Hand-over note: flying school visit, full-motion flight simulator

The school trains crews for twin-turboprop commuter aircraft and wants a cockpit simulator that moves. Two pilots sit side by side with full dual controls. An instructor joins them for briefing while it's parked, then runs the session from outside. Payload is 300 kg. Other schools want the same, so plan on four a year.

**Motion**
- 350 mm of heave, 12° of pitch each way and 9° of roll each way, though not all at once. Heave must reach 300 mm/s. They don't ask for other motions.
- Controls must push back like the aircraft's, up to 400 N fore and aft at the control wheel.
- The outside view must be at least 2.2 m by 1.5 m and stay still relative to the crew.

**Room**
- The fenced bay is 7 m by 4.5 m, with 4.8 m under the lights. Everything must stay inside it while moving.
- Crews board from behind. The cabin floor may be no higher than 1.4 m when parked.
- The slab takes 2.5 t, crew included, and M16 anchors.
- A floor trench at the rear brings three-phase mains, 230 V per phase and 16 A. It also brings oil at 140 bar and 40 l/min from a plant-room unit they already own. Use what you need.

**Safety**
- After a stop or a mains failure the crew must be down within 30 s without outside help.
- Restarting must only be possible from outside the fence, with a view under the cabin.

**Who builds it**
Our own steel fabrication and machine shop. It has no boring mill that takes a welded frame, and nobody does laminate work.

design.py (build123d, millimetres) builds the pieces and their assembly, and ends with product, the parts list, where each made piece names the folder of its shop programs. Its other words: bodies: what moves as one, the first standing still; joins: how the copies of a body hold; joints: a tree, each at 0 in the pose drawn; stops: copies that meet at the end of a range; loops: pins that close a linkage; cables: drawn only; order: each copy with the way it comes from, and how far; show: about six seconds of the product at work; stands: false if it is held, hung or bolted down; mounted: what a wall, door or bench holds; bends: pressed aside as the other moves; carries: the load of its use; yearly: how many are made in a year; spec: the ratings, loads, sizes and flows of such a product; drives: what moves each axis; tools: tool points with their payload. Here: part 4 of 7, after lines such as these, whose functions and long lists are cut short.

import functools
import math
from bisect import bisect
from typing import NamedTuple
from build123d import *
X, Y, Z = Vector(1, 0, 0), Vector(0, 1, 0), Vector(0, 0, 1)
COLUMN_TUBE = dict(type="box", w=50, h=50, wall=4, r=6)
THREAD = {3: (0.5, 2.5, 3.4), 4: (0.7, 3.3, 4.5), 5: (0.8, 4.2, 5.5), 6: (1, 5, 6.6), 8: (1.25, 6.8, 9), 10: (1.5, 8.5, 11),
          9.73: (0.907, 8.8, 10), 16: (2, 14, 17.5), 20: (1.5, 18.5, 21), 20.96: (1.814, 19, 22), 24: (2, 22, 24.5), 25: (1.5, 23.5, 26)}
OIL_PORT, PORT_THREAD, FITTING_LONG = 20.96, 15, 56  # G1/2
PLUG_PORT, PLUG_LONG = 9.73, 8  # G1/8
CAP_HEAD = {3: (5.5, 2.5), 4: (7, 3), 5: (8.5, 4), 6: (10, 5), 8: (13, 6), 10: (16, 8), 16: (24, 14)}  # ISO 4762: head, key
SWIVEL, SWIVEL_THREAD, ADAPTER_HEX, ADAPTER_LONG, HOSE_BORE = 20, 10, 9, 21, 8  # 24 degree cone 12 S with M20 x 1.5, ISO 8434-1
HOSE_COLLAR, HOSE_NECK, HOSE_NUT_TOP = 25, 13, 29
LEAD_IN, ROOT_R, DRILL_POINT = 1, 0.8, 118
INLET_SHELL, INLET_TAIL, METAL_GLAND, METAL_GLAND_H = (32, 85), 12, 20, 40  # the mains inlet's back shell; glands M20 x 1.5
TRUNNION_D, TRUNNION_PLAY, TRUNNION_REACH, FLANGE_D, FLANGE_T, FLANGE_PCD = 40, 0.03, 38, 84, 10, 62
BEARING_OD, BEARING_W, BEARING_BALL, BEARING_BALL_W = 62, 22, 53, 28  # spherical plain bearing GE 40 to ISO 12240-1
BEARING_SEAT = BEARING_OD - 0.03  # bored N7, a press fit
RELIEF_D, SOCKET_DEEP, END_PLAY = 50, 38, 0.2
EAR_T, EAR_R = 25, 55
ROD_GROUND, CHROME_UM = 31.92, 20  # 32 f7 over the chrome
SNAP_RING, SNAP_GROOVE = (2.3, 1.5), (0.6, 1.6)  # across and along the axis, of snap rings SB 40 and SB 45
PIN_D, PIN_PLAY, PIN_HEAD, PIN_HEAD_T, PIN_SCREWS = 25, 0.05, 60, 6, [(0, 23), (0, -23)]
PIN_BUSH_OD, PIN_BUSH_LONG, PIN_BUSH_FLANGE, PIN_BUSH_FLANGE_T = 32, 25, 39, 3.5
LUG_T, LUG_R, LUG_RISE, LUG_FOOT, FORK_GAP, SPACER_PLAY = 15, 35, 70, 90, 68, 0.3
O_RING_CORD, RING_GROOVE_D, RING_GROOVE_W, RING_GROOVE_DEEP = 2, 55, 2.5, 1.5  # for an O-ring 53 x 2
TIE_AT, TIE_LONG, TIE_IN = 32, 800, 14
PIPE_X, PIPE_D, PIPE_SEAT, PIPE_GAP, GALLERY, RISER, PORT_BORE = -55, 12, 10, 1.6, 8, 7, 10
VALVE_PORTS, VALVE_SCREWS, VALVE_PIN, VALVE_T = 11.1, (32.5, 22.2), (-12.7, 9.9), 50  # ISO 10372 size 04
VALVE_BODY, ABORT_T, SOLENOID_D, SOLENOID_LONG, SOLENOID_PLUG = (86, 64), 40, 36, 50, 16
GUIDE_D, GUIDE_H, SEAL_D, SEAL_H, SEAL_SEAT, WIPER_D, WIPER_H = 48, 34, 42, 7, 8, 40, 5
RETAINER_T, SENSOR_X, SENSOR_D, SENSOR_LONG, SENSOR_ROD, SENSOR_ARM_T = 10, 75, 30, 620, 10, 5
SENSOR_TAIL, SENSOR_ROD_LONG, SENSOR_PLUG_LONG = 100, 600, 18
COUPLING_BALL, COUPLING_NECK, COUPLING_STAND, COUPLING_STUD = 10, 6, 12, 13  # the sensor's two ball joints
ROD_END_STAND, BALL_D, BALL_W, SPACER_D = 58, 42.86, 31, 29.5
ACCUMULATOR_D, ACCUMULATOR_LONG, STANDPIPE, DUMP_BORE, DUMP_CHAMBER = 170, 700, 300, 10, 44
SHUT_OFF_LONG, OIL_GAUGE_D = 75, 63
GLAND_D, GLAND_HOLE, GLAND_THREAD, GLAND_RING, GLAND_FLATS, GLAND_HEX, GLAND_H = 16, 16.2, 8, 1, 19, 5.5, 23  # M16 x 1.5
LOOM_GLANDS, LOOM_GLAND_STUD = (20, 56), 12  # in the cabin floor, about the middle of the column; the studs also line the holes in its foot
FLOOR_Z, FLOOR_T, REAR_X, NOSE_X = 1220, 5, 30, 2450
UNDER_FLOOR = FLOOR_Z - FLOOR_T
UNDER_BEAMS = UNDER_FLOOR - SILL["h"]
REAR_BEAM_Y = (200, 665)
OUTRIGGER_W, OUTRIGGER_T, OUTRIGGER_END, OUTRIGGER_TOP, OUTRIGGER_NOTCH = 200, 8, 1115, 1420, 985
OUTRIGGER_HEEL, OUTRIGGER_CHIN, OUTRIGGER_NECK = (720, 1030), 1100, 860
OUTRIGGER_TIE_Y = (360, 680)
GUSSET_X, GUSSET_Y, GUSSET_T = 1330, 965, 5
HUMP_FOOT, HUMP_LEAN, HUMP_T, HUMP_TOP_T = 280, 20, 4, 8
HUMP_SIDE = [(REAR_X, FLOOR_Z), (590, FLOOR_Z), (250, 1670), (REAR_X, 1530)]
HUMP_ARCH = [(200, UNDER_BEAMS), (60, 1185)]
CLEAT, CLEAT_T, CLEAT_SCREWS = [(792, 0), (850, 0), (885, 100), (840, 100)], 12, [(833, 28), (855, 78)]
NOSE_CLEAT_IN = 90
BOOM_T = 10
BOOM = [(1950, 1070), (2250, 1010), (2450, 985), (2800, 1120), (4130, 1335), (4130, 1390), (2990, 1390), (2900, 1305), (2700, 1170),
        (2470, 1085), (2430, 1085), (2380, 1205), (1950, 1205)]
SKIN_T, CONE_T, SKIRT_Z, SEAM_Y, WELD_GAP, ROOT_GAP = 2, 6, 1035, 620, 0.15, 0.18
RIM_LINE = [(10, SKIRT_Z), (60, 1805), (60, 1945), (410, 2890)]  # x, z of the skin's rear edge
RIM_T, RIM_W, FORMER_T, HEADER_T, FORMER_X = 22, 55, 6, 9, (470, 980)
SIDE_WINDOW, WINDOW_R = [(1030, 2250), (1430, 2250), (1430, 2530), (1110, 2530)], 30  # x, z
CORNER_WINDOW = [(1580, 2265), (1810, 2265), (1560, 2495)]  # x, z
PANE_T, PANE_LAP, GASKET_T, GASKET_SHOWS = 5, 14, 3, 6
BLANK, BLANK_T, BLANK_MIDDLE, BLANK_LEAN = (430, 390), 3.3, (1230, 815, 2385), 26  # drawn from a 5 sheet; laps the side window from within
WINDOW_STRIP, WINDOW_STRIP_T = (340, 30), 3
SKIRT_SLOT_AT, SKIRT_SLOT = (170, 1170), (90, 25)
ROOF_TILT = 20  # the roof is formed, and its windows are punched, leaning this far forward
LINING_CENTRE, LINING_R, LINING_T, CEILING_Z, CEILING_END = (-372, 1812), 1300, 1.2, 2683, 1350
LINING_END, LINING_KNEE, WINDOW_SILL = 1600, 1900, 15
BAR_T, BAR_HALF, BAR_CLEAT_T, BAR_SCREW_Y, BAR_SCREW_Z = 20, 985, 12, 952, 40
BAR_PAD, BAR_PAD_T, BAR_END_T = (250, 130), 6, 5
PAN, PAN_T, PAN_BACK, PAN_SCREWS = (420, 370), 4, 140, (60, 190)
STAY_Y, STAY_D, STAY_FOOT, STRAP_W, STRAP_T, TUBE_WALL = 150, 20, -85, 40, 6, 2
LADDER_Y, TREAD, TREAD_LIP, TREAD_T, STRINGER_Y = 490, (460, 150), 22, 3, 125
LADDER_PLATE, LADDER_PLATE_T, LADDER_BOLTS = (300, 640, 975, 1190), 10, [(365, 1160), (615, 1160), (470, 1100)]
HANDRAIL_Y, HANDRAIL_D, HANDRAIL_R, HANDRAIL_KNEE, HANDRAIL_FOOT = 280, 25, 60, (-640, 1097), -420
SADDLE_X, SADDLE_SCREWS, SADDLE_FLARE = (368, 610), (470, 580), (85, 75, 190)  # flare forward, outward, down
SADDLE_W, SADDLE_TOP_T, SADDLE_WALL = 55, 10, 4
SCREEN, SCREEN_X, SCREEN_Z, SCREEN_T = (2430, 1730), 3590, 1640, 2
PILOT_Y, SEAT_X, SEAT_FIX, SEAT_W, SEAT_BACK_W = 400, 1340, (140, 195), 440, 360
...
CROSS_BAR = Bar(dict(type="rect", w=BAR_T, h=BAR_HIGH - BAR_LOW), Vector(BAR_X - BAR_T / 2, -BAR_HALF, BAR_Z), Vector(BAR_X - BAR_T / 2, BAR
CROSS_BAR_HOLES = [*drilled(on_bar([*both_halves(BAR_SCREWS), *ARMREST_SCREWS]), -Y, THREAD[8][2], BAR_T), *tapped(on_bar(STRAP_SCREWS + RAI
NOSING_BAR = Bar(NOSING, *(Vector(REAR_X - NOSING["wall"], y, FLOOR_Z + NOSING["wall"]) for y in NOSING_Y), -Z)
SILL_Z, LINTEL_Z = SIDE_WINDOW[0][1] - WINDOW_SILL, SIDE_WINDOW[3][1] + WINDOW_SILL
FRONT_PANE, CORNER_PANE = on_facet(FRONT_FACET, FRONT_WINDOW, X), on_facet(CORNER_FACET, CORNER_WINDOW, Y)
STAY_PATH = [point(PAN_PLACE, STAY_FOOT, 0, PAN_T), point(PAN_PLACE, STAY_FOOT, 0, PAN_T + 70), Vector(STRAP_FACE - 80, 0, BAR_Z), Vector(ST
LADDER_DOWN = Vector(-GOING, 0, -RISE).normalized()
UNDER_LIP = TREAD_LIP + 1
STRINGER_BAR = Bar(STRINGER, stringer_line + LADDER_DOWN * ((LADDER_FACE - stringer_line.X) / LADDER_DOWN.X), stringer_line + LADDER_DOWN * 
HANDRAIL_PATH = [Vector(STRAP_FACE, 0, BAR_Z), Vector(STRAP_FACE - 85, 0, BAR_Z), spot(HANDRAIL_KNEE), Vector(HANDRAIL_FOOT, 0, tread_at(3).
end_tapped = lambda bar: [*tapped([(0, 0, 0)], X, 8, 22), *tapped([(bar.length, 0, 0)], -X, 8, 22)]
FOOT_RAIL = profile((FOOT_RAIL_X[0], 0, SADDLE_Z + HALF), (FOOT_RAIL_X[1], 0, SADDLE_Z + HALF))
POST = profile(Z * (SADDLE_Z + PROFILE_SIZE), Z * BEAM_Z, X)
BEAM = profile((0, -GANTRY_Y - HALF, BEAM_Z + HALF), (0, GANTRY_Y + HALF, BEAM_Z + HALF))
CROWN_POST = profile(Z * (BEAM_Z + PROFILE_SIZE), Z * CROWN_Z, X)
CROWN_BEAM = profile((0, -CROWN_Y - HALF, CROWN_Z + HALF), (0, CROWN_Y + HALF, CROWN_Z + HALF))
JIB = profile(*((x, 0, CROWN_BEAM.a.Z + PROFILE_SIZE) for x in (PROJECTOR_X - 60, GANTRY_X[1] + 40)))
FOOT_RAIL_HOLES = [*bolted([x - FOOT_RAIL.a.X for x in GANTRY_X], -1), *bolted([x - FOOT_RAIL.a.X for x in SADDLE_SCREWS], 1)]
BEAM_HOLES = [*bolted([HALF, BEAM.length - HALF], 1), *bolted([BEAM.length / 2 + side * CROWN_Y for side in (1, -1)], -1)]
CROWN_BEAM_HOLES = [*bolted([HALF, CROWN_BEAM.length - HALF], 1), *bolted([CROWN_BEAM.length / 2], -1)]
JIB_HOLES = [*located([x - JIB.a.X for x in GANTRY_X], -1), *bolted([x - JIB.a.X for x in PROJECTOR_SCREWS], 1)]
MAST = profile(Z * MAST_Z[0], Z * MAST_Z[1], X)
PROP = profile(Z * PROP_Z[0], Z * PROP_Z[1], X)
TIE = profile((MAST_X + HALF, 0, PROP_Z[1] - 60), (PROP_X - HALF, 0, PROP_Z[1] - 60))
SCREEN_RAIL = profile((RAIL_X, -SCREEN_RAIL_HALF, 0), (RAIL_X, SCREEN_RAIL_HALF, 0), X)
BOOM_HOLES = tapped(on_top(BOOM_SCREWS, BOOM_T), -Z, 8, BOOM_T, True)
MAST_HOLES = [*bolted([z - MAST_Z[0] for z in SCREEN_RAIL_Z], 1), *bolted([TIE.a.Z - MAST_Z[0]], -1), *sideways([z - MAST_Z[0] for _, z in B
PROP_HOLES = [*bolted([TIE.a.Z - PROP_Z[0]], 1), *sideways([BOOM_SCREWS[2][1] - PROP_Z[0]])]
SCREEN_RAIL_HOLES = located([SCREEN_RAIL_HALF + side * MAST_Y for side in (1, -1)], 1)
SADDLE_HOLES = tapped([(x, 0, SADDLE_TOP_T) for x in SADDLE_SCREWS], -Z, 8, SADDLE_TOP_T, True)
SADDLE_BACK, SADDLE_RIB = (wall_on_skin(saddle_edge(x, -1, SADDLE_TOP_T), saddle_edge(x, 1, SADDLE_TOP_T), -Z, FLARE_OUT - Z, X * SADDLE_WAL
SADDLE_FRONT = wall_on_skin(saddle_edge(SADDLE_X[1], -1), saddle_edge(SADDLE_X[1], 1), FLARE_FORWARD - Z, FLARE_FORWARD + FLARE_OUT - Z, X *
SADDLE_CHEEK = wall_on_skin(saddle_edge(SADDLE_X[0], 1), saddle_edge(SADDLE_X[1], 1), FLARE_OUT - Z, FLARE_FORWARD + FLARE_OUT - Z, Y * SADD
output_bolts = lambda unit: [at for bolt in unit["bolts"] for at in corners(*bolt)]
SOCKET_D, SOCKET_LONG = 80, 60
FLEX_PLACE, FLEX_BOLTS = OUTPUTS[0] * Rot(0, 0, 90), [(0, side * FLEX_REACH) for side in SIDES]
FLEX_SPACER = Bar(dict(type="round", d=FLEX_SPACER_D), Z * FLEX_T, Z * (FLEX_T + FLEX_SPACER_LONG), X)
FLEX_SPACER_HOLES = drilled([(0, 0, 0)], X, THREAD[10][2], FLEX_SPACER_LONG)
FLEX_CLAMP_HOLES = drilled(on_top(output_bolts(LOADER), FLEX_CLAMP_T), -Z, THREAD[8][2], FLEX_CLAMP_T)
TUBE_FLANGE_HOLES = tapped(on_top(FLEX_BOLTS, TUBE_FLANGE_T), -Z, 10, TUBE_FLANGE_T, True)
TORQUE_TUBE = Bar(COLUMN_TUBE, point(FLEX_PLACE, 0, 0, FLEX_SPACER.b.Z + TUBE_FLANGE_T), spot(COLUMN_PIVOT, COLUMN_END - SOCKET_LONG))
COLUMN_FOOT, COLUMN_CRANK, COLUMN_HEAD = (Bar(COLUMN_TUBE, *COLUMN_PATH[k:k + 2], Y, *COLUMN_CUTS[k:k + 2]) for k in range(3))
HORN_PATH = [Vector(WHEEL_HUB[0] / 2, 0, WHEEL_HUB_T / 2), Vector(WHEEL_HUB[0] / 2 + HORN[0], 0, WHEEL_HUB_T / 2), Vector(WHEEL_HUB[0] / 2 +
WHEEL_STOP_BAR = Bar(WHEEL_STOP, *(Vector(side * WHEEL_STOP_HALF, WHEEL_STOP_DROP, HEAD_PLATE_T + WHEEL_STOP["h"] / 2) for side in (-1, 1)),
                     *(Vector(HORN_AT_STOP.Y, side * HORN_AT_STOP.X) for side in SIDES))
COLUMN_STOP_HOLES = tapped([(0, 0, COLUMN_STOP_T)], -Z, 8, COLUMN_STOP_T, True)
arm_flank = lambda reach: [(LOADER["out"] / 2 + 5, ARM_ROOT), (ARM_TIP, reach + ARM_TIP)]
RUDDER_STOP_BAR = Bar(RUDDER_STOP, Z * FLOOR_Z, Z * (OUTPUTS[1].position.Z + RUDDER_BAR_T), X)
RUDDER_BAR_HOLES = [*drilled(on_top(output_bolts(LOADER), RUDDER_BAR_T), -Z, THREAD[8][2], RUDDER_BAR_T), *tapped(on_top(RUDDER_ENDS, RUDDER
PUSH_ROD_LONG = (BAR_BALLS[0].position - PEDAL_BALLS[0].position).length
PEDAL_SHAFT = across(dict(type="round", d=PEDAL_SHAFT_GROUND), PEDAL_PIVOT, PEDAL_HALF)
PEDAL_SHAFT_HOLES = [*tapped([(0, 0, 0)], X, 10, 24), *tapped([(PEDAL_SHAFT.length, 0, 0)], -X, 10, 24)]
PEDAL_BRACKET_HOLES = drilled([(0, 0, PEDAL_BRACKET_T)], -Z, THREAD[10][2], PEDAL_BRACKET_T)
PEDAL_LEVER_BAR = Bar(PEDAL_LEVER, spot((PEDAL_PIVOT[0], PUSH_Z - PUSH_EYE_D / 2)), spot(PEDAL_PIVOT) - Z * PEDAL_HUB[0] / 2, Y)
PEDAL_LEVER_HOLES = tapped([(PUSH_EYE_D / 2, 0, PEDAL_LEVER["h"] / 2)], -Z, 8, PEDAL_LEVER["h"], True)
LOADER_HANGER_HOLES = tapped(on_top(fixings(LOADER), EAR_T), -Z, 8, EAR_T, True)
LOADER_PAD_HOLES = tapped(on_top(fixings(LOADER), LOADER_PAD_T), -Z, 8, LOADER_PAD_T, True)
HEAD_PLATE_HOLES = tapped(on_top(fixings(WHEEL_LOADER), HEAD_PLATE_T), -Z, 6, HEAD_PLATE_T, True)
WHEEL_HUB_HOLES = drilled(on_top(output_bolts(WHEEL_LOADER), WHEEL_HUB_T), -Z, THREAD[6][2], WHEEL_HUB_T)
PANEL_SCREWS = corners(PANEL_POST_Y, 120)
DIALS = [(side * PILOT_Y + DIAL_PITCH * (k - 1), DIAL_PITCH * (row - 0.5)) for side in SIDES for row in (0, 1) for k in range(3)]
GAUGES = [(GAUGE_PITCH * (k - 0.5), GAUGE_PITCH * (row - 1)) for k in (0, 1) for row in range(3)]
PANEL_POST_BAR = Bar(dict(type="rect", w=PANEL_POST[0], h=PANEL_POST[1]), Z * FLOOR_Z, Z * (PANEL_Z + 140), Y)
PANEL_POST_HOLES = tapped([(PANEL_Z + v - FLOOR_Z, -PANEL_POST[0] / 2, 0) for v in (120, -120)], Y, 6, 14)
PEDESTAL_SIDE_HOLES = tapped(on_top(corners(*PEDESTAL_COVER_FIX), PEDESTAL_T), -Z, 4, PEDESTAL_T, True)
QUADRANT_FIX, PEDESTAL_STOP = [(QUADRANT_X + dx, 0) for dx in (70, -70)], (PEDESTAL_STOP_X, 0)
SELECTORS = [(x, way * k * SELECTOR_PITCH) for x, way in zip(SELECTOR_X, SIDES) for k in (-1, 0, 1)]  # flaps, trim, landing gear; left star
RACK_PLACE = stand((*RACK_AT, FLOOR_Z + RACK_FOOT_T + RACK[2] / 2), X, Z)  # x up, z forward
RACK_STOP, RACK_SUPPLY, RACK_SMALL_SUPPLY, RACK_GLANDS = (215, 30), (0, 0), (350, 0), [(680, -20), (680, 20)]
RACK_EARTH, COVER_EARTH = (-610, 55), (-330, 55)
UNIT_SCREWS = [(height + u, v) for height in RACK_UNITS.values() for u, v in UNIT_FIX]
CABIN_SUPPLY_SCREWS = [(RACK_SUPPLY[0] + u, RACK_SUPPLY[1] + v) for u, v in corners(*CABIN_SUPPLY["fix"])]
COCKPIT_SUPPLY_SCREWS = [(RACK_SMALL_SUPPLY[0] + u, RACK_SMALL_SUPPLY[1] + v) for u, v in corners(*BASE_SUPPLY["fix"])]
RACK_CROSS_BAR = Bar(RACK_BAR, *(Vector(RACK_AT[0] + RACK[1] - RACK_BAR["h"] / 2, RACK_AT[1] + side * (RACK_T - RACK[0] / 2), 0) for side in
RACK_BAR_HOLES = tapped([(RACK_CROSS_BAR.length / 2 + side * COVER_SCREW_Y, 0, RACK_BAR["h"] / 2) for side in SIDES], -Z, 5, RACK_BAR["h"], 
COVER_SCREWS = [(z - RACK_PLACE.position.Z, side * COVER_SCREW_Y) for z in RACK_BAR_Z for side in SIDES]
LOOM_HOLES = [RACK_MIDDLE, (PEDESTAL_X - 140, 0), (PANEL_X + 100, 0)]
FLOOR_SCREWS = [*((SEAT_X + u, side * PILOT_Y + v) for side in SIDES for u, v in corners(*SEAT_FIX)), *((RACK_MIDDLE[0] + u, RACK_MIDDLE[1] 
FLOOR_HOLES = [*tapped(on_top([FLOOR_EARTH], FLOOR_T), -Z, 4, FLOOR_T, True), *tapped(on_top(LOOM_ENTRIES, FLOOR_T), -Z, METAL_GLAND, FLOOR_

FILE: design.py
def make_bridle():
    """Carries the looms under a joist."""
    return bent_tube(BRIDLE_PATH, BRIDLE_D, 2.5 * BRIDLE_D)


def make_floor():
    with BuildPart() as floor:
        with BuildSketch():
            Polygon(*((x, -y) for x, y in FLOOR_PLAN), *FLOOR_PLAN[::-1], align=None)
            with Locations(*((COLUMN_PIVOT[0], side * PILOT_Y) for side in SIDES)):
                RectangleRounded(*COLUMN_SLOT, 5, mode=Mode.SUBTRACT)
            with Locations(*((RUDDER_X, side * PILOT_Y) for side in SIDES)):
                Circle(LOADER["nose"] / 2 + 2, mode=Mode.SUBTRACT)
            with Locations(*LOOM_HOLES):
                Circle(LOOM_HOLE / 2, mode=Mode.SUBTRACT)
            with Locations(*FLOOR_SCREWS):
                Circle(THREAD[8][2] / 2, mode=Mode.SUBTRACT)
        extrude(amount=FLOOR_T)
        cut_holes(FLOOR_HOLES)
    return floor.part


def make_outrigger_web():
    return plate(OUTRIGGER_WEB, OUTRIGGER_T)


def make_outrigger_belly():
    return plate(OUTRIGGER_BELLY[1], OUTRIGGER_T)


def make_outrigger_wall():
    return plate(OUTRIGGER_WALL[1], OUTRIGGER_T)


def make_outrigger_face():
    return plate(OUTRIGGER_FACE[1], OUTRIGGER_T)


def make_outrigger_seat():
    return plate(box_outline(-INNER_W / 2, INNER_W / 2, OUTRIGGER_NOTCH - OUTRIGGER_T, OUTRIGGER_END), LUG_T)


def make_outrigger_top():
    return plate(box_outline(-OUTRIGGER_W / 2, OUTRIGGER_W / 2, OUTRIGGER_NECK, OUTRIGGER_END), OUTRIGGER_T, OUTRIGGER_TOP_HOLES)


def make_outrigger_tie():
    """The outrigger's bottom flange: passes under the sill and ties both webs to their joists. The floor is the top flange."""
    return plate(box_outline(-OUTRIGGER_W / 2, OUTRIGGER_W / 2, *OUTRIGGER_TIE_Y), OUTRIGGER_T, radius=5)


def make_gusset_top():
    return plate(GUSSET_PLAN, GUSSET_T, windows=[(*FLOOR_SCREWS[0], 20)])  # room for the nut of a seat screw


def make_gusset_side():
    return plate(GUSSET_SIDE[1], GUSSET_T)


def make_hump_flank():
    return plate(HUMP_FLANK[1], HUMP_T)


def make_hump_front():
    return plate(HUMP_FRONT[1], HUMP_T)


def make_hump_top():
    return plate([(0, -hump(3, 1).Y), (HUMP_TOP_LONG, -hump(2, 1).Y), (HUMP_TOP_LONG, hump(2, 1).Y), (0, hump(3, 1).Y)], HUMP_TOP_T, HUMP_TOP_HOLES)


def make_hump_back():
    """Closes the hump, and arches over the rear leg's joint."""
    half = [*HUMP_ARCH[::-1], (HUMP_FOOT, UNDER_BEAMS), (HUMP_FOOT, FLOOR_Z), (hump(3, 1).Y, HUMP_SIDE[3][1])]
    return plate(both_halves(half), HUMP_T)


def make_cleat():
    return plate(CLEAT, CLEAT_T, CLEAT_HOLES)


def make_boom():
    """Passes under the nose and carries the screen."""
    return plate(BOOM, BOOM_T, BOOM_HOLES)


def make_boom_root():
    """With neck and spar, a box on the inner side of the boom; it puts the screen's sideways sway at 8 Hz, against the legs' 3."""
    return sawn(BOOM_ROOT)


def make_boom_neck():
    return sawn(BOOM_NECK)


def make_boom_spar():
    return sawn(BOOM_SPAR)


# ---------------------------------------------------------------- Shell: stretch-formed aluminium on formers, for a laminate that the shop can't lay up

SKIN_SIDE_VIEW = [*RIM_LINE, (RIM_LINE[3][0] + 35, RIM_LINE[3][1] + 94.5), (BULKHEAD_X, RIM_LINE[3][1] + 94.5), (BULKHEAD_X, SKIRT_Z)]
GAP = 6  # round the outriggers
OUTRIGGER_CUT = [(GUSSET_X + 95, SKIRT_Z - 50), (OUTRIGGER_X[1] + GAP, SKIRT_Z - 50), (OUTRIGGER_X[1] + GAP, OUTRIGGER_TOP + OUTRIGGER_T + GAP),
                 (OUTRIGGER_X[0] - GAP, OUTRIGGER_TOP + OUTRIGGER_T + GAP), (OUTRIGGER_X[0] - GAP, UNDER_FLOOR + GAP), (GUSSET_X + 205, UNDER_FLOOR + GAP)]


@functools.cache
def make_left_skin():
    with BuildPart() as skin:
        with BuildSketch(Plane.XZ.offset(-SEAM_Y)):
            Polygon(*SKIN_SIDE_VIEW[::-1], align=None)
            Polygon(*OUTRIGGER_CUT, align=None, mode=Mode.SUBTRACT)
            add([window_outline(SIDE_WINDOW), window_outline(CORNER_WINDOW)], mode=Mode.SUBTRACT)
            with Locations(SKIRT_SLOT_AT):
                SlotOverall(*SKIRT_SLOT, mode=Mode.SUBTRACT)
        extrude(amount=500, dir=Y)
        add(side_band(), mode=Mode.INTERSECT)
    return skin.part


def make_right_skin():
    return mirror(make_left_skin(), Plane.XZ)


BLANK_PLANE = Plane(stand(BLANK_MIDDLE, Y.rotate(Axis.X, BLANK_LEAN), X))
BLANK_ANGLES, BLANK_STATIONS = degrees(-10, 84, 2), [x for x in SKIN_STATIONS if abs(x - BLANK_MIDDLE[0]) < BLANK[0] / 2 + 130]


@functools.cache
def make_left_window_blank():
    """Shuts the side window from within, against the light of the room."""
    with BuildPart() as blank:
        with BuildSketch(BLANK_PLANE):
            Rectangle(*BLANK)
        extrude(amount=200, both=True)
        add(skin_band(BLANK_ANGLES, HOOP_INSET, HOOP_INSET + BLANK_T, BLANK_STATIONS), mode=Mode.INTERSECT)
    return blank.part


def make_right_window_blank():
    return mirror(make_left_window_blank(), Plane.XZ)


ROOF_PLANE = Plane(Rot(0, ROOF_TILT, 0))
LEFT_WINDSCREEN = drawn_on(ROOF_PLANE, [FRONT_FACET.from_local_coords(corner) for corner in FRONT_PANE])
WINDSCREENS = [LEFT_WINDSCREEN, [(u, -v) for u, v in LEFT_WINDSCREEN[::-1]]]


def make_roof_skin():
    """Roof, windscreen frame and nose deck in one."""
    with BuildPart() as skin:
        with BuildSketch(Plane.XZ):
            Polygon(*[*SKIN_SIDE_VIEW[2:6], (BULKHEAD_X, RIM_LINE[2][1])][::-1], align=None)
        extrude(amount=SEAM_Y - ROOT_GAP, both=True)
        for windscreen in WINDSCREENS:
            extrude(ROOF_PLANE * window_outline(windscreen), 4000, dir=ROOF_PLANE.z_dir, mode=Mode.SUBTRACT)
        add(skin_band(ROOF_ANGLES, 0, SKIN_T), mode=Mode.INTERSECT)
    return skin.part


def make_nose_cone():
    with BuildPart() as cone:
        add(cone_body(0))
        add(cone_body(CONE_T), mode=Mode.SUBTRACT)
        split(bisect_by=Plane.YZ.offset(NOSE_X))
    return cone.part


def former(x):
    """An arch between the skin and the lining, standing on the floor."""
    outer = over_crown([(p.Y, p.Z) for p in skin_line(x + FORMER_T / 2, SKIN_T + WELD_GAP, FLOOR_Z, count=24)])
    top = CEILING_Z + LINING_T
    foot, waist, eaves = [(lining_y(z, LINING_T + 0.1), z) for z in (FLOOR_Z, LINING_CENTRE[1], top)]
    with BuildPart() as arch:
        with BuildSketch():
            with BuildLine():
                Spline(*outer)
                for side, end in zip(SIDES, (outer[0], outer[-1])):
                    inner = [(side * y, z) for y, z in (foot, waist, eaves)]
                    Line(end, inner[0])
                    ThreePointArc(*inner)
                Line(eaves, (-eaves[0], top))
            make_face()
            with Locations(*((u, v) for u, v, _ in former_holes(0))):
                Circle(THREAD[8][2] / 2, mode=Mode.SUBTRACT)
        extrude(amount=FORMER_T, dir=Z)
    return arch.part


def make_rear_former():
    return former(FORMER_X[0])


def make_front_former():
    return former(FORMER_X[1])


def make_bulkhead():
    """Flush between the skins and the nose cone; its edge is the seam that runs round the nose."""
    outline = [tuple(skin_point(NOSE_X, a))[1:] for a in CONE_ANGLES]
    with BuildPart() as bulkhead:
        with BuildSketch():
            with BuildLine():
                Spline(*outline, periodic=True)
            make_face()
            with Locations((0, 1680)):
                SlotOverall(1500, 640, mode=Mode.SUBTRACT)
            with Locations(*((u, v) for u, v, _ in former_holes(NOSE_CLEAT_IN))):
                Circle(THREAD[8][2] / 2, mode=Mode.SUBTRACT)
        extrude(amount=FORMER_T, dir=Z)
    return bulkhead.part


def lower_ring(inset, thick):
    """Widens below the floor to meet the rear beam."""
    outer, inner = (drawn_on(LOWER_PLANE, skin_line(None, deep, low, BAR_LOW - 3, 8)) for deep, low in ((inset, SKIRT_Z), (RIM_W, FLOOR_Z)))
    return curved_strip(outer, inner, thick, drawn_on(LOWER_PLANE, [Vector(rim_x(z), REAR_BEAM_Y[1] + 5, z) for z in (UNDER_FLOOR - 25, SKIRT_Z)]))


def upper_ring(inset, thick):
    return curved_strip(*(over_crown(drawn_on(UPPER_PLANE, skin_line(None, deep, BAR_HIGH + 4))) for deep in (inset, RIM_W)), thick)


def make_lower_hoop():
    return lower_ring(HOOP_INSET, FORMER_T)


def make_upper_hoop():
    return upper_ring(HOOP_INSET, FORMER_T)


def make_lower_rim():
    return lower_ring(0, RIM_T)


def make_upper_rim():
    return upper_ring(0, RIM_T)


def make_header():
    edge = drawn_on(UPPER_PLANE, skin_line(None, 12, CEILING_Z + 8, count=8))
    edge[-1] = (0.5, edge[-1][1])
    with BuildPart() as header:
        with BuildSketch():
            with BuildLine():
                Spline(*edge)
                Polyline(edge[-1], (0.5, edge[0][1]), edge[0])
            make_face()
        extrude(amount=HEADER_T, dir=Z)
    return header.part


def make_bar_cleat():
    outer = [(p.Y, p.Z) for p in skin_line(BAR_X + BAR_CLEAT_T / 2, SKIN_T + 2.4 * WELD_GAP, BAR_LOW + 2, BAR_HIGH - 2, 2)]
    inner = BAR_SCREW_Y - 18
    with BuildPart() as cleat:
        with BuildSketch():
            with BuildLine():
                ThreePointArc(*outer)
                Polyline(outer[-1], (inner, outer[-1][1]), (inner, outer[0][1]), outer[0])
            make_face()
        extrude(amount=BAR_CLEAT_T, dir=Z)
        cut_holes(BAR_CLEAT_HOLES)
    return cleat.part


def make_cross_bar():
    return sawn(CROSS_BAR, CROSS_BAR_HOLES)


def make_bar_end_plate():
    return plate(corners(BAR_HALF - BAR_SCREW_Y, (BAR_HIGH - BAR_LOW) / 2), BAR_END_T, windows=[(0, side * BAR_SCREW_Z, THREAD[8][2]) for side in SIDES], radius=4)


def make_bar_pad():
    return plate(corners(BAR_PAD[0] / 2, BAR_PAD[1] / 2), BAR_PAD_T, radius=8)


def make_window_strip():
    """Covers the lining's edge over and under a side window."""
    return plate(box_outline(0, WINDOW_STRIP[0], 0, WINDOW_STRIP[1]), WINDOW_STRIP_T, radius=4)


LINING_SPAN = [math.asin((z - LINING_CENTRE[1]) / LINING_R) for z in (FLOOR_Z + 1, CEILING_Z - 1)]
LINING_EDGE = [(x + 9, z) for x, z in ((rim_x(FLOOR_Z), FLOOR_Z - 10), (BAR_X + 5, BAR_LOW), (BAR_X + 5, BAR_HIGH), (rim_x(CEILING_Z + 10) + 12, CEILING_Z + 10))]
LINING_FRONT = [(CEILING_END, CEILING_Z + 10), (CEILING_END, LINTEL_Z), (SIDE_WINDOW[3][0] - WINDOW_SILL, LINTEL_Z), (SIDE_WINDOW[0][0] - WINDOW_SILL, SILL_Z),
                (CEILING_END, SILL_Z), (LINING_END, LINING_KNEE), (LINING_END, FLOOR_Z - 10)]  # round the side window


@functools.cache
def make_left_lining():
    with BuildPart() as lining:
        with BuildSketch(Plane.YZ):
            with BuildLine():
                arcs = [CenterArc(LINING_CENTRE, r, math.degrees(LINING_SPAN[0]), math.degrees(LINING_SPAN[1] - LINING_SPAN[0])) for r in (LINING_R, LINING_R + LINING_T)]
                for end in (0, 1):
                    Line(arcs[0] @ end, arcs[1] @ end)
            make_face()
        extrude(amount=LINING_END, dir=X)
        with BuildSketch(Plane.XZ):
            Polygon(*LINING_EDGE, *LINING_FRONT, align=None)
        extrude(amount=1000, dir=Y, mode=Mode.INTERSECT)
    return lining.part


def make_right_lining():
    return mirror(make_left_lining(), Plane.XZ)


def make_ceiling():
    half = lining_y(CEILING_Z) - 2
    return plate(box_outline(rim_x(CEILING_Z) + FORMER_T + HEADER_T + 2, CEILING_END, -half, half), LINING_T)


def make_nosing():
    return sawn(NOSING_BAR)


def pane(outline):
    with BuildPart() as glass:
        extrude(window_outline(outline, PANE_LAP), PANE_T, dir=Z)
    return glass.part


def gasket(outline):
    with BuildPart() as seal:
        extrude(window_outline(outline, PANE_LAP), GASKET_T, dir=Z)
        extrude(window_outline(outline, -GASKET_SHOWS), GASKET_T, dir=Z, mode=Mode.SUBTRACT)
    return seal.part


def make_front_pane():
    return pane(FRONT_PANE)


def make_corner_pane():
    return pane(CORNER_PANE)


def make_front_gasket():
    return gasket(FRONT_PANE)


def make_corner_gasket():
    return gasket(CORNER_PANE)


# ---------------------------------------------------------------- Instructor's seat and ladder

def make_seat_pan():
    """A perch for briefing in the parked cabin. It has no belt and is not ridden: in motion the instructor stays outside, with the reset key."""
    return plate(box_outline(-PAN_BACK, PAN[0] - PAN_BACK, -PAN[1] / 2, PAN[1] / 2), PAN_T, windows=[(u, 0, THREAD[8][2]) for u in PAN_SCREWS], radius=70)


def make_seat_stay():
    return bent_tube(STAY_PATH, STAY_D, 2.5 * STAY_D)


def make_strap():
    return plate(corners(STRAP_W / 2, (BAR_HIGH - BAR_LOW) / 2), STRAP_T, windows=[(0, z - BAR_Z, THREAD[8][2]) for _, z in RAIL_SCREWS], radius=4)


def make_ladder_plate():
    return plate(box_outline(*LADDER_PLATE), LADDER_PLATE_T, windows=[(y, z, THREAD[10][2]) for y, z in LADDER_BOLTS], radius=10)


def make_stringer():
    return sawn(STRINGER_BAR)


def make_tread():
    return folded(*TREAD, TREAD_LIP, TREAD_T)


def make_tread_bracket():
    """From the front top edge of its tread: under the web, round the front lip and down the stringer."""
    heel = Vector(0, 0, -UNDER_LIP) + LADDER_DOWN * 60
    return plate([(-TREAD[1] + 20, -TREAD_T), (-TREAD[1] + 20, -TREAD_T - 10), (heel.X, heel.Z), (0, -UNDER_LIP), (-8, -UNDER_LIP), (-8, -TREAD_T)], GUSSET_T)


def make_handrail():
    return bent_tube(HANDRAIL_PATH, HANDRAIL_D, HANDRAIL_R)


# ---------------------------------------------------------------- Gantry and screen

def make_saddle_top():
    """Carries the gantry's foot rail on the roof's shoulder."""
    return plate(box_outline(*SADDLE_X, -SADDLE_W / 2, SADDLE_W / 2), SADDLE_TOP_T, SADDLE_HOLES)


def saddle_wall(wall):
    _, top, foot = wall
    with BuildPart() as sheet:
        with BuildSketch():
            with BuildLine():
                Polyline(foot[-1], *top, foot[0])
                Spline(*foot)
            make_face()
        extrude(amount=SADDLE_WALL, dir=Z)
    return sheet.part


def make_saddle_back():
    return saddle_wall(SADDLE_BACK)


def make_saddle_rib():
    return saddle_wall(SADDLE_RIB)


def make_saddle_front():
    return saddle_wall(SADDLE_FRONT)


def make_saddle_cheek():
    return saddle_wall(SADDLE_CHEEK)


def make_foot_rail():
    return sawn(FOOT_RAIL, FOOT_RAIL_HOLES)


def make_gantry_post():
    return sawn(POST, end_tapped(POST))


def make_gantry_beam():
    return sawn(BEAM, BEAM_HOLES)


def make_crown_post():
    return sawn(CROWN_POST, end_tapped(CROWN_POST))


def make_crown_beam():
    return sawn(CROWN_BEAM, CROWN_BEAM_HOLES)


def make_jib():
    return sawn(JIB, JIB_HOLES)


def make_mast():
    return sawn(MAST, MAST_HOLES)


def make_prop():
    return sawn(PROP, PROP_HOLES)


def make_tie():
    return sawn(TIE, end_tapped(TIE))


def make_screen_rail():
    return sawn(SCREEN_RAIL, SCREEN_RAIL_HOLES)


def make_screen():
    return plate(corners(SCREEN[0] / 2, SCREEN[1] / 2), SCREEN_T, radius=5)


# ---------------------------------------------------------------- Flight controls and cockpit

def make_column_ear():
    high = UNDER_BEAMS - COLUMN_PIVOT[1]
    return ear([(90, high), (-90, high)])


def make_loader_hanger():
    half = LOADER["flange"] / 2 + 10
    return plate(box_outline(-half, half, -half, UNDER_BEAMS - COLUMN_PIVOT[1]), EAR_T, LOADER_HANGER_HOLES, [(0, 0, LOADER["nose"] + 0.5)], radius=8)


def make_loader_pad():
    half = LOADER["flange"] / 2 + 5
    return plate(corners(half, half), LOADER_PAD_T, LOADER_PAD_HOLES, [(0, 0, LOADER["nose"] + 0.5)], radius=8)


SOCKET_BORE = [(BEARING_SEAT / 2 + LEAD_IN, 0), (BEARING_SEAT / 2, -LEAD_IN), (BEARING_SEAT / 2, -BEARING_W), (RELIEF_D / 2, -BEARING_W), (RELIEF_D / 2, -SOCKET_DEEP)]


def two_arms(reach):
    """The outline of a bar across a loader's output, with a screw at that reach in each end."""
    flank = arm_flank(reach)
    return both_halves([*((u, -v) for u, v in flank[::-1]), *flank])


def make_flex_plate():
    """Passes the loader's torque to the torque tube without backlash, and bends by what the two are out of line."""
    return plate(two_arms(FLEX_REACH), FLEX_T, windows=[*((u, v, THREAD[8][2]) for u, v in output_bolts(LOADER)), *((u, v, THREAD[10][2]) for u, v in FLEX_BOLTS)], radius=10)


def make_flex_clamp():
    with BuildPart() as clamp:
        Cylinder(LOADER["out"] / 2 + 2, FLEX_CLAMP_T, align=UP)
        cut_holes(FLEX_CLAMP_HOLES)
    return clamp.part


def make_flex_spacer():
    return sawn(FLEX_SPACER, FLEX_SPACER_HOLES)


def make_tube_flange():
    return plate(two_arms(FLEX_REACH), TUBE_FLANGE_T, TUBE_FLANGE_HOLES, radius=10)


def make_tube_socket():
    return turned([(0, -SOCKET_LONG), (SOCKET_D / 2, -SOCKET_LONG), (SOCKET_D / 2, 0), *SOCKET_BORE, (0, -SOCKET_DEEP)])


def make_torque_tube():
    return sawn(TORQUE_TUBE)


def make_column_foot():
    return sawn(COLUMN_FOOT)


def make_column_crank():
    """Leans forward, clear of the seat and the pilot's knees."""
    return sawn(COLUMN_CRANK)


def make_column_head():
    return sawn(COLUMN_HEAD)


def make_column_stop():
    return plate(corners(COLUMN_STOP / 2, COLUMN_STOP / 2), COLUMN_STOP_T, COLUMN_STOP_HOLES)


def make_head_plate():
    half = HEAD_PLATE[0] / 2
    return plate(box_outline(-half, half, -half, HEAD_PLATE[1] - half), HEAD_PLATE_T, HEAD_PLATE_HOLES, [(0, 0, WHEEL_LOADER["nose"] + 0.5)], radius=10)


def make_wheel_hub():
    return plate(corners(WHEEL_HUB[0] / 2, WHEEL_HUB[1] / 2), WHEEL_HUB_T, WHEEL_HUB_HOLES, radius=10)


def make_horn():
    return bent_tube(HORN_PATH, HORN_D, 55)


def make_wheel_stop():
    """Stands under the hub; at either end of the wheel's swing a horn lies along one of its mitred ends."""
    return sawn(WHEEL_STOP_BAR)


def make_rudder_stop():
    """Stands on the floor ahead of an arm of the rudder bar, and meets it 15 degrees before the rod ends run out of swivel."""
    return sawn(RUDDER_STOP_BAR)


def make_rudder_bar():
    return plate(two_arms(PEDAL_Y), RUDDER_BAR_T, RUDDER_BAR_HOLES, radius=10)

def make_pedal_bracket():
    """Reaches forward from a panel post."""
    half = PEDAL_BRACKET_H / 2
    return plate(box_outline(PANEL_X + PANEL_POST[0] - PEDAL_PIVOT[0], half, -half, half), PEDAL_BRACKET_T, PEDAL_BRACKET_HOLES)


def make_pedal_shaft():
    return sawn(PEDAL_SHAFT, PEDAL_SHAFT_HOLES)


HUB_FACES = [stand(Y * side * PEDAL_HUB[1] / 2, Y * side) for side in SIDES]


def make_pedal_hub():
    with BuildPart() as hub:
        Box(*PEDAL_HUB, PEDAL_HUB[0])
        for face in HUB_FACES:
            cut_seat(face, PIN_BUSH_OD, PEDAL_HUB[1])
    return hub.part


def make_pedal_lever():
    return sawn(PEDAL_LEVER_BAR, PEDAL_LEVER_HOLES)


def make_pedal():
    return plate(box_outline(-PEDAL[0] / 2, PEDAL[0] / 2, 0, PEDAL[1]), PEDAL_T, radius=8)


PANEL_WINDOWS = [*((u, v, DIAL_D) for u, v in DIALS), *((u, v, GAUGE_D) for u, v in GAUGES), *((u, v, THREAD[6][2]) for u, v in PANEL_SCREWS)]
PEDESTAL_WINDOWS = [*((y, x, STOP_HOLE) for x, y in (PEDESTAL_STOP, *SELECTORS)), (0, QUADRANT_X, 20), *((0, x, THREAD[6][2]) for x, _ in QUADRANT_FIX)]
RACK_WINDOWS = [(*RACK_STOP, STOP_HOLE), *((u, v, GLAND_HOLE) for u, v in RACK_GLANDS),
                *((u, v, THREAD[4][2]) for u, v in (*UNIT_SCREWS, *CABIN_SUPPLY_SCREWS, *COCKPIT_SUPPLY_SCREWS, RACK_EARTH))]


def make_panel():
    """The upper fold is the glare shield."""
    return folded(*PANEL, PANEL_LIP, PANEL_T, PANEL_WINDOWS)


def make_panel_post():
    return sawn(PANEL_POST_BAR, PANEL_POST_HOLES)


def make_pedestal():
    return folded(*PEDESTAL, PEDESTAL_T, PEDESTAL_WINDOWS)


def make_pedestal_side():
    """Welded to the pedestal's top and legs and to the floor, it closes them to a box; the switches' nuts are reached by its hand hole."""
    with BuildPart() as side:
        with BuildSketch() as sketch:
            Rectangle(*PEDESTAL[1:])
            fillet(sketch.vertices().group_by(Axis.Y)[-1], 2 * PEDESTAL_T)
            RectangleRounded(*HAND_HOLE, mode=Mode.SUBTRACT)
        extrude(amount=PEDESTAL_T)
        cut_holes(PEDESTAL_SIDE_HOLES)
    return side.part


def make_pedestal_cover():
    return plate(corners(PEDESTAL_COVER[0] / 2, PEDESTAL_COVER[1] / 2), PEDESTAL_T, windows=[(u, v, THREAD[4][2]) for u, v in corners(*PEDESTAL_COVER_FIX)], radius=8)


def make_rack():
    """The instructor's column, with the cabin's supply, fuses and computer inside. It stands right of the middle, and the crew passes on its left."""
    return folded(RACK[2], *RACK[:2], RACK_T, RACK_WINDOWS)


def make_rack_foot():
    return plate(corners(RACK_FOOT[0] / 2, RACK_FOOT[1] / 2), RACK_FOOT_T, windows=[(0, 0, LOOM_HOLE + 3 * GROMMET_LIP), *((u, v, THREAD[8][2]) for u, v in corners(*RACK_FIX)),
                                                                                    *((u, v, METAL_GLAND + 2) for u, v in corners(*LOOM_GLANDS))], radius=10)


def make_rack_bar():
    return sawn(RACK_CROSS_BAR, RACK_BAR_HOLES)


def make_rack_cover():
    """Keeps fingers from the mains terminals; air comes in by its holes and leaves by the column's open top."""
    vents = [(VENT_Z - RACK_PLACE.position.Z + VENT_PITCH * row, VENT_PITCH * k, VENT_D) for row in range(5) for k in range(-3, 4)]
    return plate(corners(RACK[2] / 2, RACK[0] / 2), RACK_T, windows=[*((u, v, THREAD[5][2]) for u, v in COVER_SCREWS), (*COVER_EARTH, THREAD[4][2]), *vents], radius=3)


# ---------------------------------------------------------------- Bought parts

def hexagon(across_flats, z, height, mode=Mode.ADD):
    with BuildSketch(Plane.XY.offset(z)) as sketch:
        RegularPolygon(across_flats / 2, 6, major_radius=False)
    extrude(sketch.sketch, height, dir=Z, mode=mode)


def barrel_shape(d, z0, z1, mode=Mode.ADD, at=(0, 0)):
    with Locations((*at, z0)):
        Cylinder(d / 2, z1 - z0, align=UP, mode=mode)


def block_shape(size, at, mode=Mode.ADD):
    with Locations(at):
        Box(*size, align=UP, mode=mode)


@functools.cache
def make_cap_screw(d, length):
    head, key = CAP_HEAD[d]
    with BuildPart() as screw:
        barrel_shape(head, 0, d)
        chamfer(screw.edges().sort_by(Axis.Z)[-1], d / 10)
        barrel_shape(d, -length, 0)
        hexagon(key, 0.45 * d, d, Mode.SUBTRACT)
    return screw.part


def make_nut(d, across_flats, height):
    with BuildPart() as nut:
        hexagon(across_flats, 0, height)
        barrel_shape(d, 0, height, Mode.SUBTRACT)
    return nut.part


def make_tie_rod():
    return turned(box_outline(0, 5, -TIE_LONG, 0))


def flanged_bush(bore, outside, length, flange, flange_t):
    return turned([(bore / 2, flange_t - length), (outside / 2, flange_t - length), (outside / 2, 0), (flange / 2, 0), (flange / 2, flange_t), (bore / 2, flange_t)])


def make_pivot_bearing():
    with BuildPart() as ring:
        barrel_shape(BEARING_OD, -BEARING_W, 0)
        chamfer(ring.edges().filter_by(GeomType.CIRCLE), LEAD_IN)
        with Locations((0, 0, -BEARING_W / 2)):
            Sphere(BEARING_BALL / 2 + 0.03, mode=Mode.SUBTRACT)
    return ring.part


def make_pivot_ball():
    with BuildPart() as ball:
        with Locations((0, 0, -BEARING_W / 2)):
            Sphere(BEARING_BALL / 2)
            Cylinder(BEARING_BALL, BEARING_BALL_W, mode=Mode.INTERSECT)
            Cylinder(TRUNNION_D / 2, BEARING_BALL_W, mode=Mode.SUBTRACT)
    return ball.part


def make_pedal_collar():
    with BuildPart() as collar:
        add(washer(PEDAL_SHAFT_D, COLLAR_D, COLLAR_W))
        block_shape((COLLAR_D / 2, 1.5, COLLAR_W), (COLLAR_D / 2, 0, 0), Mode.SUBTRACT)  # its own screw draws this slit shut; drawn without
    return collar.part


def make_push_rod():
    """Along x, with a flat eye for the rudder bar and an upright one for the pedal."""
    with BuildPart() as rod:
        with Locations(Pos(), stand(X * PUSH_ROD_LONG, Y)):
            Cylinder(PUSH_EYE_D / 2, PUSH_EYE_W)
            Sphere(PUSH_BALL_D / 2 + 0.03, mode=Mode.SUBTRACT)
        with Locations(stand(X * PUSH_ROD_LONG / 2, X)):
            Cylinder(4, PUSH_ROD_LONG - PUSH_EYE_D + 4)
            Cylinder(PUSH_ROD_D / 2, PUSH_ROD_LONG - 2 * PUSH_EYE_D)
    return rod.part


def make_push_rod_ball():
    with BuildPart() as ball:
        Sphere(PUSH_BALL_D / 2)
        Cylinder(5.5, PUSH_BALL_W)
        Cylinder(4, PUSH_BALL_W, mode=Mode.SUBTRACT)
    return ball.part


def make_buffer_plate():
    with BuildPart() as foot:
        barrel_shape(BUFFER_D, 0, BUFFER_PLATE_T)
        barrel_shape(8, -BUFFER_STUD, 0)
    return foot.part


def make_buffer():
    with BuildPart() as rubber:
        barrel_shape(BUFFER_D, BUFFER_PLATE_T, BUFFER_H)
    return rubber.part


def make_column_boot():
    """Folds step up from a flange round the floor's slot to a cuff round the column and its lead."""
    neck, rise = COLUMN_TUBE["w"] + 4 * LEAD_D, BOOT_H / BOOT_FOLDS
    folds = [[side + (neck - side) * k / (BOOT_FOLDS - 1) for side in COLUMN_SLOT] for k in range(BOOT_FOLDS)]
    with BuildPart() as boot:
        with BuildSketch():
            RectangleRounded(*(side + 2 * BOOT_LAP for side in COLUMN_SLOT), BOOT_LAP)
        extrude(amount=BOOT_WALL)
        for wall, mode in ((BOOT_WALL, Mode.ADD), (0, Mode.SUBTRACT)):
            for k, fold in enumerate(folds, 1):
                with BuildSketch():
                    RectangleRounded(*(side + 2 * wall for side in fold), 8 + wall)
                extrude(amount=k * rise - BOOT_WALL + wall, mode=mode)
        with BuildSketch(Plane.XY.offset(BOOT_H)):
            RectangleRounded(neck, neck, 8)
        extrude(amount=-CUFF_H)
        with BuildSketch(Plane.XY.offset(BOOT_H)):
            RectangleRounded(*(COLUMN_TUBE[size] for size in "whr"))
        extrude(amount=-CUFF_H, mode=Mode.SUBTRACT)
        block_shape((LEAD_D + 1, 2 * LEAD_D + 2, BOOT_H), (0, -COLUMN_TUBE["h"] / 2, 0), Mode.SUBTRACT)
    return boot.part


def make_pin_bush():
    return flanged_bush(PIN_D, PIN_BUSH_OD, PIN_BUSH_LONG, PIN_BUSH_FLANGE, PIN_BUSH_FLANGE_T)


def o_ring(bore):
    with BuildPart() as ring:
        Torus((bore + O_RING_CORD) / 2, O_RING_CORD / 2)
    return ring.part


def snap_ring(cushion):
    groove = cushion["pocket"] + 2 * SNAP_GROOVE[0]
    with BuildPart() as ring:
        add(washer(groove - 2 * SNAP_RING[0], groove, SNAP_RING[1]))
        block_shape((10, 8, SNAP_RING[1]), (groove / 2, 0, 0), Mode.SUBTRACT)
    return ring.part


def make_rod_seal():
    """A U-cup as fitted, with its heel on z = 0; free, each lip stands out by 0.6."""
    r, w = ROD_GROUND / 2, (SEAL_D - ROD_GROUND) / 2
    flank = [(0.5, 0.55), (0.3, 1), (0.12, 1), (0, 0.82), (0.05, 0.4), (0.02, 0.06), (0.07, 0)]  # shares of width and height
    with BuildPart() as seal:
        with BuildSketch(Plane.XZ) as section:
            with BuildLine():
                Polyline(*((r + u * w, v * SEAL_H) for u, v in [*flank, *((1 - u, v) for u, v in flank[::-1])]))
            make_face()
            fillet(section.vertices().sort_by_distance((r + w / 2, flank[0][1] * SEAL_H))[0], 0.1 * w)
        revolve(axis=Axis.Z)
    return seal.part


def make_rod_end():
    with BuildPart() as body:
        with Locations(Rot(90, 0, 0)):
            Cylinder(30, 22)
        fillet(body.edges().filter_by(GeomType.CIRCLE), 3)
        barrel_shape(27, -37, -25)
        barrel_shape(24, -94, -37)
        Sphere(BALL_D / 2 + 0.03, mode=Mode.SUBTRACT)
    return body.part


def make_rod_end_ball():
    with BuildPart() as ball:
        Sphere(BALL_D / 2)
        Box(BALL_D, BALL_W, BALL_D, mode=Mode.INTERSECT)
        with Locations(Rot(90, 0, 0)):
            Cylinder(PIN_D / 2, BALL_W, mode=Mode.SUBTRACT)
    return ball.part


def make_servo_valve():
    """Spool housing with the torque motor's cap and its plug on top; ISO 10372 size 04."""
    with BuildPart() as valve:
        Box(*VALVE_BODY, VALVE_T, align=UP)
        fillet(valve.edges().filter_by(Axis.Z), 5)
        barrel_shape(46, VALVE_T, VALVE_T + 36)
        fillet(valve.edges().sort_by(Axis.Z)[-1], 6)
        with Locations(VALVE_PLUG):
            Cylinder(9, VALVE_PLUG_LONG, align=UP)
        barrel_shape(2.4, -2, 0, at=(VALVE_PIN[0], -VALVE_PIN[1]))  # keeps it from being fitted the wrong way round
        cut_holes(drilled(on_top(corners(*VALVE_SCREWS), 0), Z, THREAD[8][2], VALVE_T) + drilled(on_top(ring_of(4, VALVE_PORTS), 0), Z, GALLERY, 20))
    return valve.part


def make_abort_valve():
    """Lies between cap and servo valve, with ISO 10372 size 04 on both faces. Without current it shuts the servo valve's P, A and B,
    and lets the leg sink at 25 mm/s through an orifice of 1.2 to the return."""
    with BuildPart() as valve:
        Box(*VALVE_BODY, ABORT_T, align=UP)
        with Locations(SOLENOID):
            Cylinder(SOLENOID_D / 2, SOLENOID_LONG, align=UP)
            Cylinder(8, SOLENOID_LONG + SOLENOID_PLUG, align=UP)
        barrel_shape(2.4, -2, 0, at=(VALVE_PIN[0], -VALVE_PIN[1]))
        barrel_shape(3.5, ABORT_T - 3, ABORT_T, Mode.SUBTRACT, (VALVE_PIN[0], -VALVE_PIN[1]))
        cut_holes(drilled(on_top(corners(*VALVE_SCREWS), 0), Z, THREAD[8][2], ABORT_T) + drilled(on_top(ring_of(4, VALVE_PORTS), 0), Z, GALLERY, ABORT_T))
    return valve.part


def ball_ended(length, way):
    """A rod that starts with a ball at the origin, in the part that is being built."""
    Sphere(COUPLING_BALL / 2)
    barrel_shape(COUPLING_NECK, *sorted((0, way * COUPLING_BALL)))
    barrel_shape(SENSOR_ROD, *sorted((way * COUPLING_BALL, way * length)))


def make_stroke_sensor():
    top = SENSOR_TAIL + SENSOR_LONG
    with BuildPart() as sensor:
        ball_ended(SENSOR_TAIL, 1)
        barrel_shape(SENSOR_D, SENSOR_TAIL, top)
        with Locations(SENSOR_PLUG * Pos(0, 0, SENSOR_PLUG_LONG)):
            Cylinder(8, SENSOR_PLUG_LONG + 4, align=DOWN)
        barrel_shape(SENSOR_ROD + 0.1, SENSOR_TAIL + 50, top, Mode.SUBTRACT)
    return sensor.part


def make_sensor_rod():
    with BuildPart() as rod:
        ball_ended(SENSOR_ROD_LONG, -1)
    return rod.part


def make_sensor_coupling():
    """With one at each end the sensor takes no side load when the piston rod turns."""
    with BuildPart() as socket:
        hexagon(14, 0, COUPLING_STAND + COUPLING_BALL / 4)
        barrel_shape(6, -COUPLING_STUD, 0)
        with Locations((0, 0, COUPLING_STAND)):
            Sphere(COUPLING_BALL / 2 + 0.03, mode=Mode.SUBTRACT)
    return socket.part


def oil_fitting(across_flats, height, bore=10, deep=12):
    """The G1/2 stud and the hexagon of the part that is being built."""
    barrel_shape(OIL_PORT, -deep, 0)
    hexagon(across_flats, 0, height)
    if bore:
        barrel_shape(bore, -deep, height, Mode.SUBTRACT)


HOSE_CONE = [(6, ADAPTER_LONG - 5), (6 + 5 * math.tan(math.radians(12)), ADAPTER_LONG)]


def adapter(deep=12):
    """Is screwed into its port on its own; a hose's swivel nut then draws the hose's cone into it."""
    with BuildPart() as nipple:
        oil_fitting(27, ADAPTER_HEX, 0, deep)
        barrel_shape(SWIVEL, ADAPTER_HEX, ADAPTER_LONG)
        barrel_shape(HOSE_BORE, -deep, ADAPTER_LONG, Mode.SUBTRACT)
        add(turned([(0, HOSE_CONE[0][1]), *HOSE_CONE, (0, ADAPTER_LONG)]), mode=Mode.SUBTRACT)
    return nipple.part


def make_hose_tail():
    """Cone, collar and the ferrule that is crimped on the hose; the nut turns on its neck."""
    collar, neck, ferrule = 8.5, HOSE_NECK / 2, 12
    return turned([(HOSE_BORE / 2, HOSE_CONE[0][1]), *HOSE_CONE, (HOSE_CONE[1][0], ADAPTER_LONG + 1), (collar, ADAPTER_LONG + 1), (collar, HOSE_COLLAR), (neck, HOSE_COLLAR),
                   (neck, HOSE_NUT_TOP + 2), (ferrule, HOSE_NUT_TOP + 2), (ferrule, FITTING_LONG), (HOSE_BORE / 2, FITTING_LONG)])


def make_hose_nut():
    low = ADAPTER_LONG - SWIVEL_THREAD
    with BuildPart() as nut:
        hexagon(24, low, HOSE_NUT_TOP - low)
        barrel_shape(SWIVEL, low, HOSE_COLLAR, Mode.SUBTRACT)
        barrel_shape(HOSE_NECK + 0.4, HOSE_COLLAR, HOSE_NUT_TOP, Mode.SUBTRACT)
    return nut.part


def make_gallery_plug():
    with BuildPart() as plug:
        oil_fitting(27, 8, 0)
    return plug.part


def make_head_plug():
    with BuildPart() as plug:
        barrel_shape(PLUG_PORT, -PLUG_LONG, 0)
        barrel_shape(14, 0, 3)
        hexagon(5, -2, 5, Mode.SUBTRACT)
    return plug.part


def make_pressure_sensor():
    with BuildPart() as sensor:
        oil_fitting(27, 12, 0)
        barrel_shape(25, 12, 60)
        barrel_shape(14, 60, 80)
    return sensor.part


def cartridge():
    """Stud, hexagon and sleeve of the valve that is being built; the sleeve parts the pressure gallery from the return."""
    oil_fitting(27, 12, 0)
    barrel_shape(DUMP_BORE - 0.04, T_Z + 8 - MANIFOLD_H, -12)


def make_dump_valve():
    with BuildPart() as valve:
        cartridge()
        barrel_shape(36, 12, 65)
        block_shape((24, 24, 24), (0, 0, 65))
    return valve.part


def make_relief_valve():
    with BuildPart() as valve:
        cartridge()
        barrel_shape(24, 12, 50)
        barrel_shape(18, 50, 68)  # the sealed cap over its setting screw
    return valve.part


def make_drain_valve():
    with BuildPart() as valve:
        barrel_shape(32, 32, 46)  # hand knob; drawn shut
        fillet(valve.edges().filter_by(GeomType.CIRCLE), 3)
        barrel_shape(10, 12, 32)
        cartridge()
    return valve.part


def make_oil_gauge():
    """Its dial looks to the left."""
    with BuildPart() as gauge:
        oil_fitting(27, 12, 0)
        barrel_shape(14, 12, 26)
        with Locations(stand((0, 15, 22 + OIL_GAUGE_D / 2), Y)):
            Cylinder(OIL_GAUGE_D / 2, 30, align=DOWN)
            Cylinder(OIL_GAUGE_D / 2 - 3, 3, align=DOWN, mode=Mode.SUBTRACT)
    return gauge.part


def make_shut_off_valve():
    with BuildPart() as valve:
        oil_fitting(27, 12, 0)
        block_shape((35, 35, 43), (0, 0, 12))
        hexagon(30, 55, SHUT_OFF_LONG - 55)
        with Locations(stand((0, 0, 33), -Y)):
            Cylinder(6, 36, align=UP)
        block_shape((16, 5, 110), (0, -36, 24))  # lever; drawn open
        barrel_shape(PORT_BORE, -12, SHUT_OFF_LONG, Mode.SUBTRACT)
        barrel_shape(OIL_PORT, SHUT_OFF_LONG - 14, SHUT_OFF_LONG, Mode.SUBTRACT)
    return valve.part


def make_standpipe():
    with BuildPart() as pipe:
        barrel_shape(27, 0, STANDPIPE)
        oil_fitting(27, 12, 0)
        barrel_shape(12, -12, STANDPIPE, Mode.SUBTRACT)
        barrel_shape(OIL_PORT, STANDPIPE - 14, STANDPIPE, Mode.SUBTRACT)
    return pipe.part
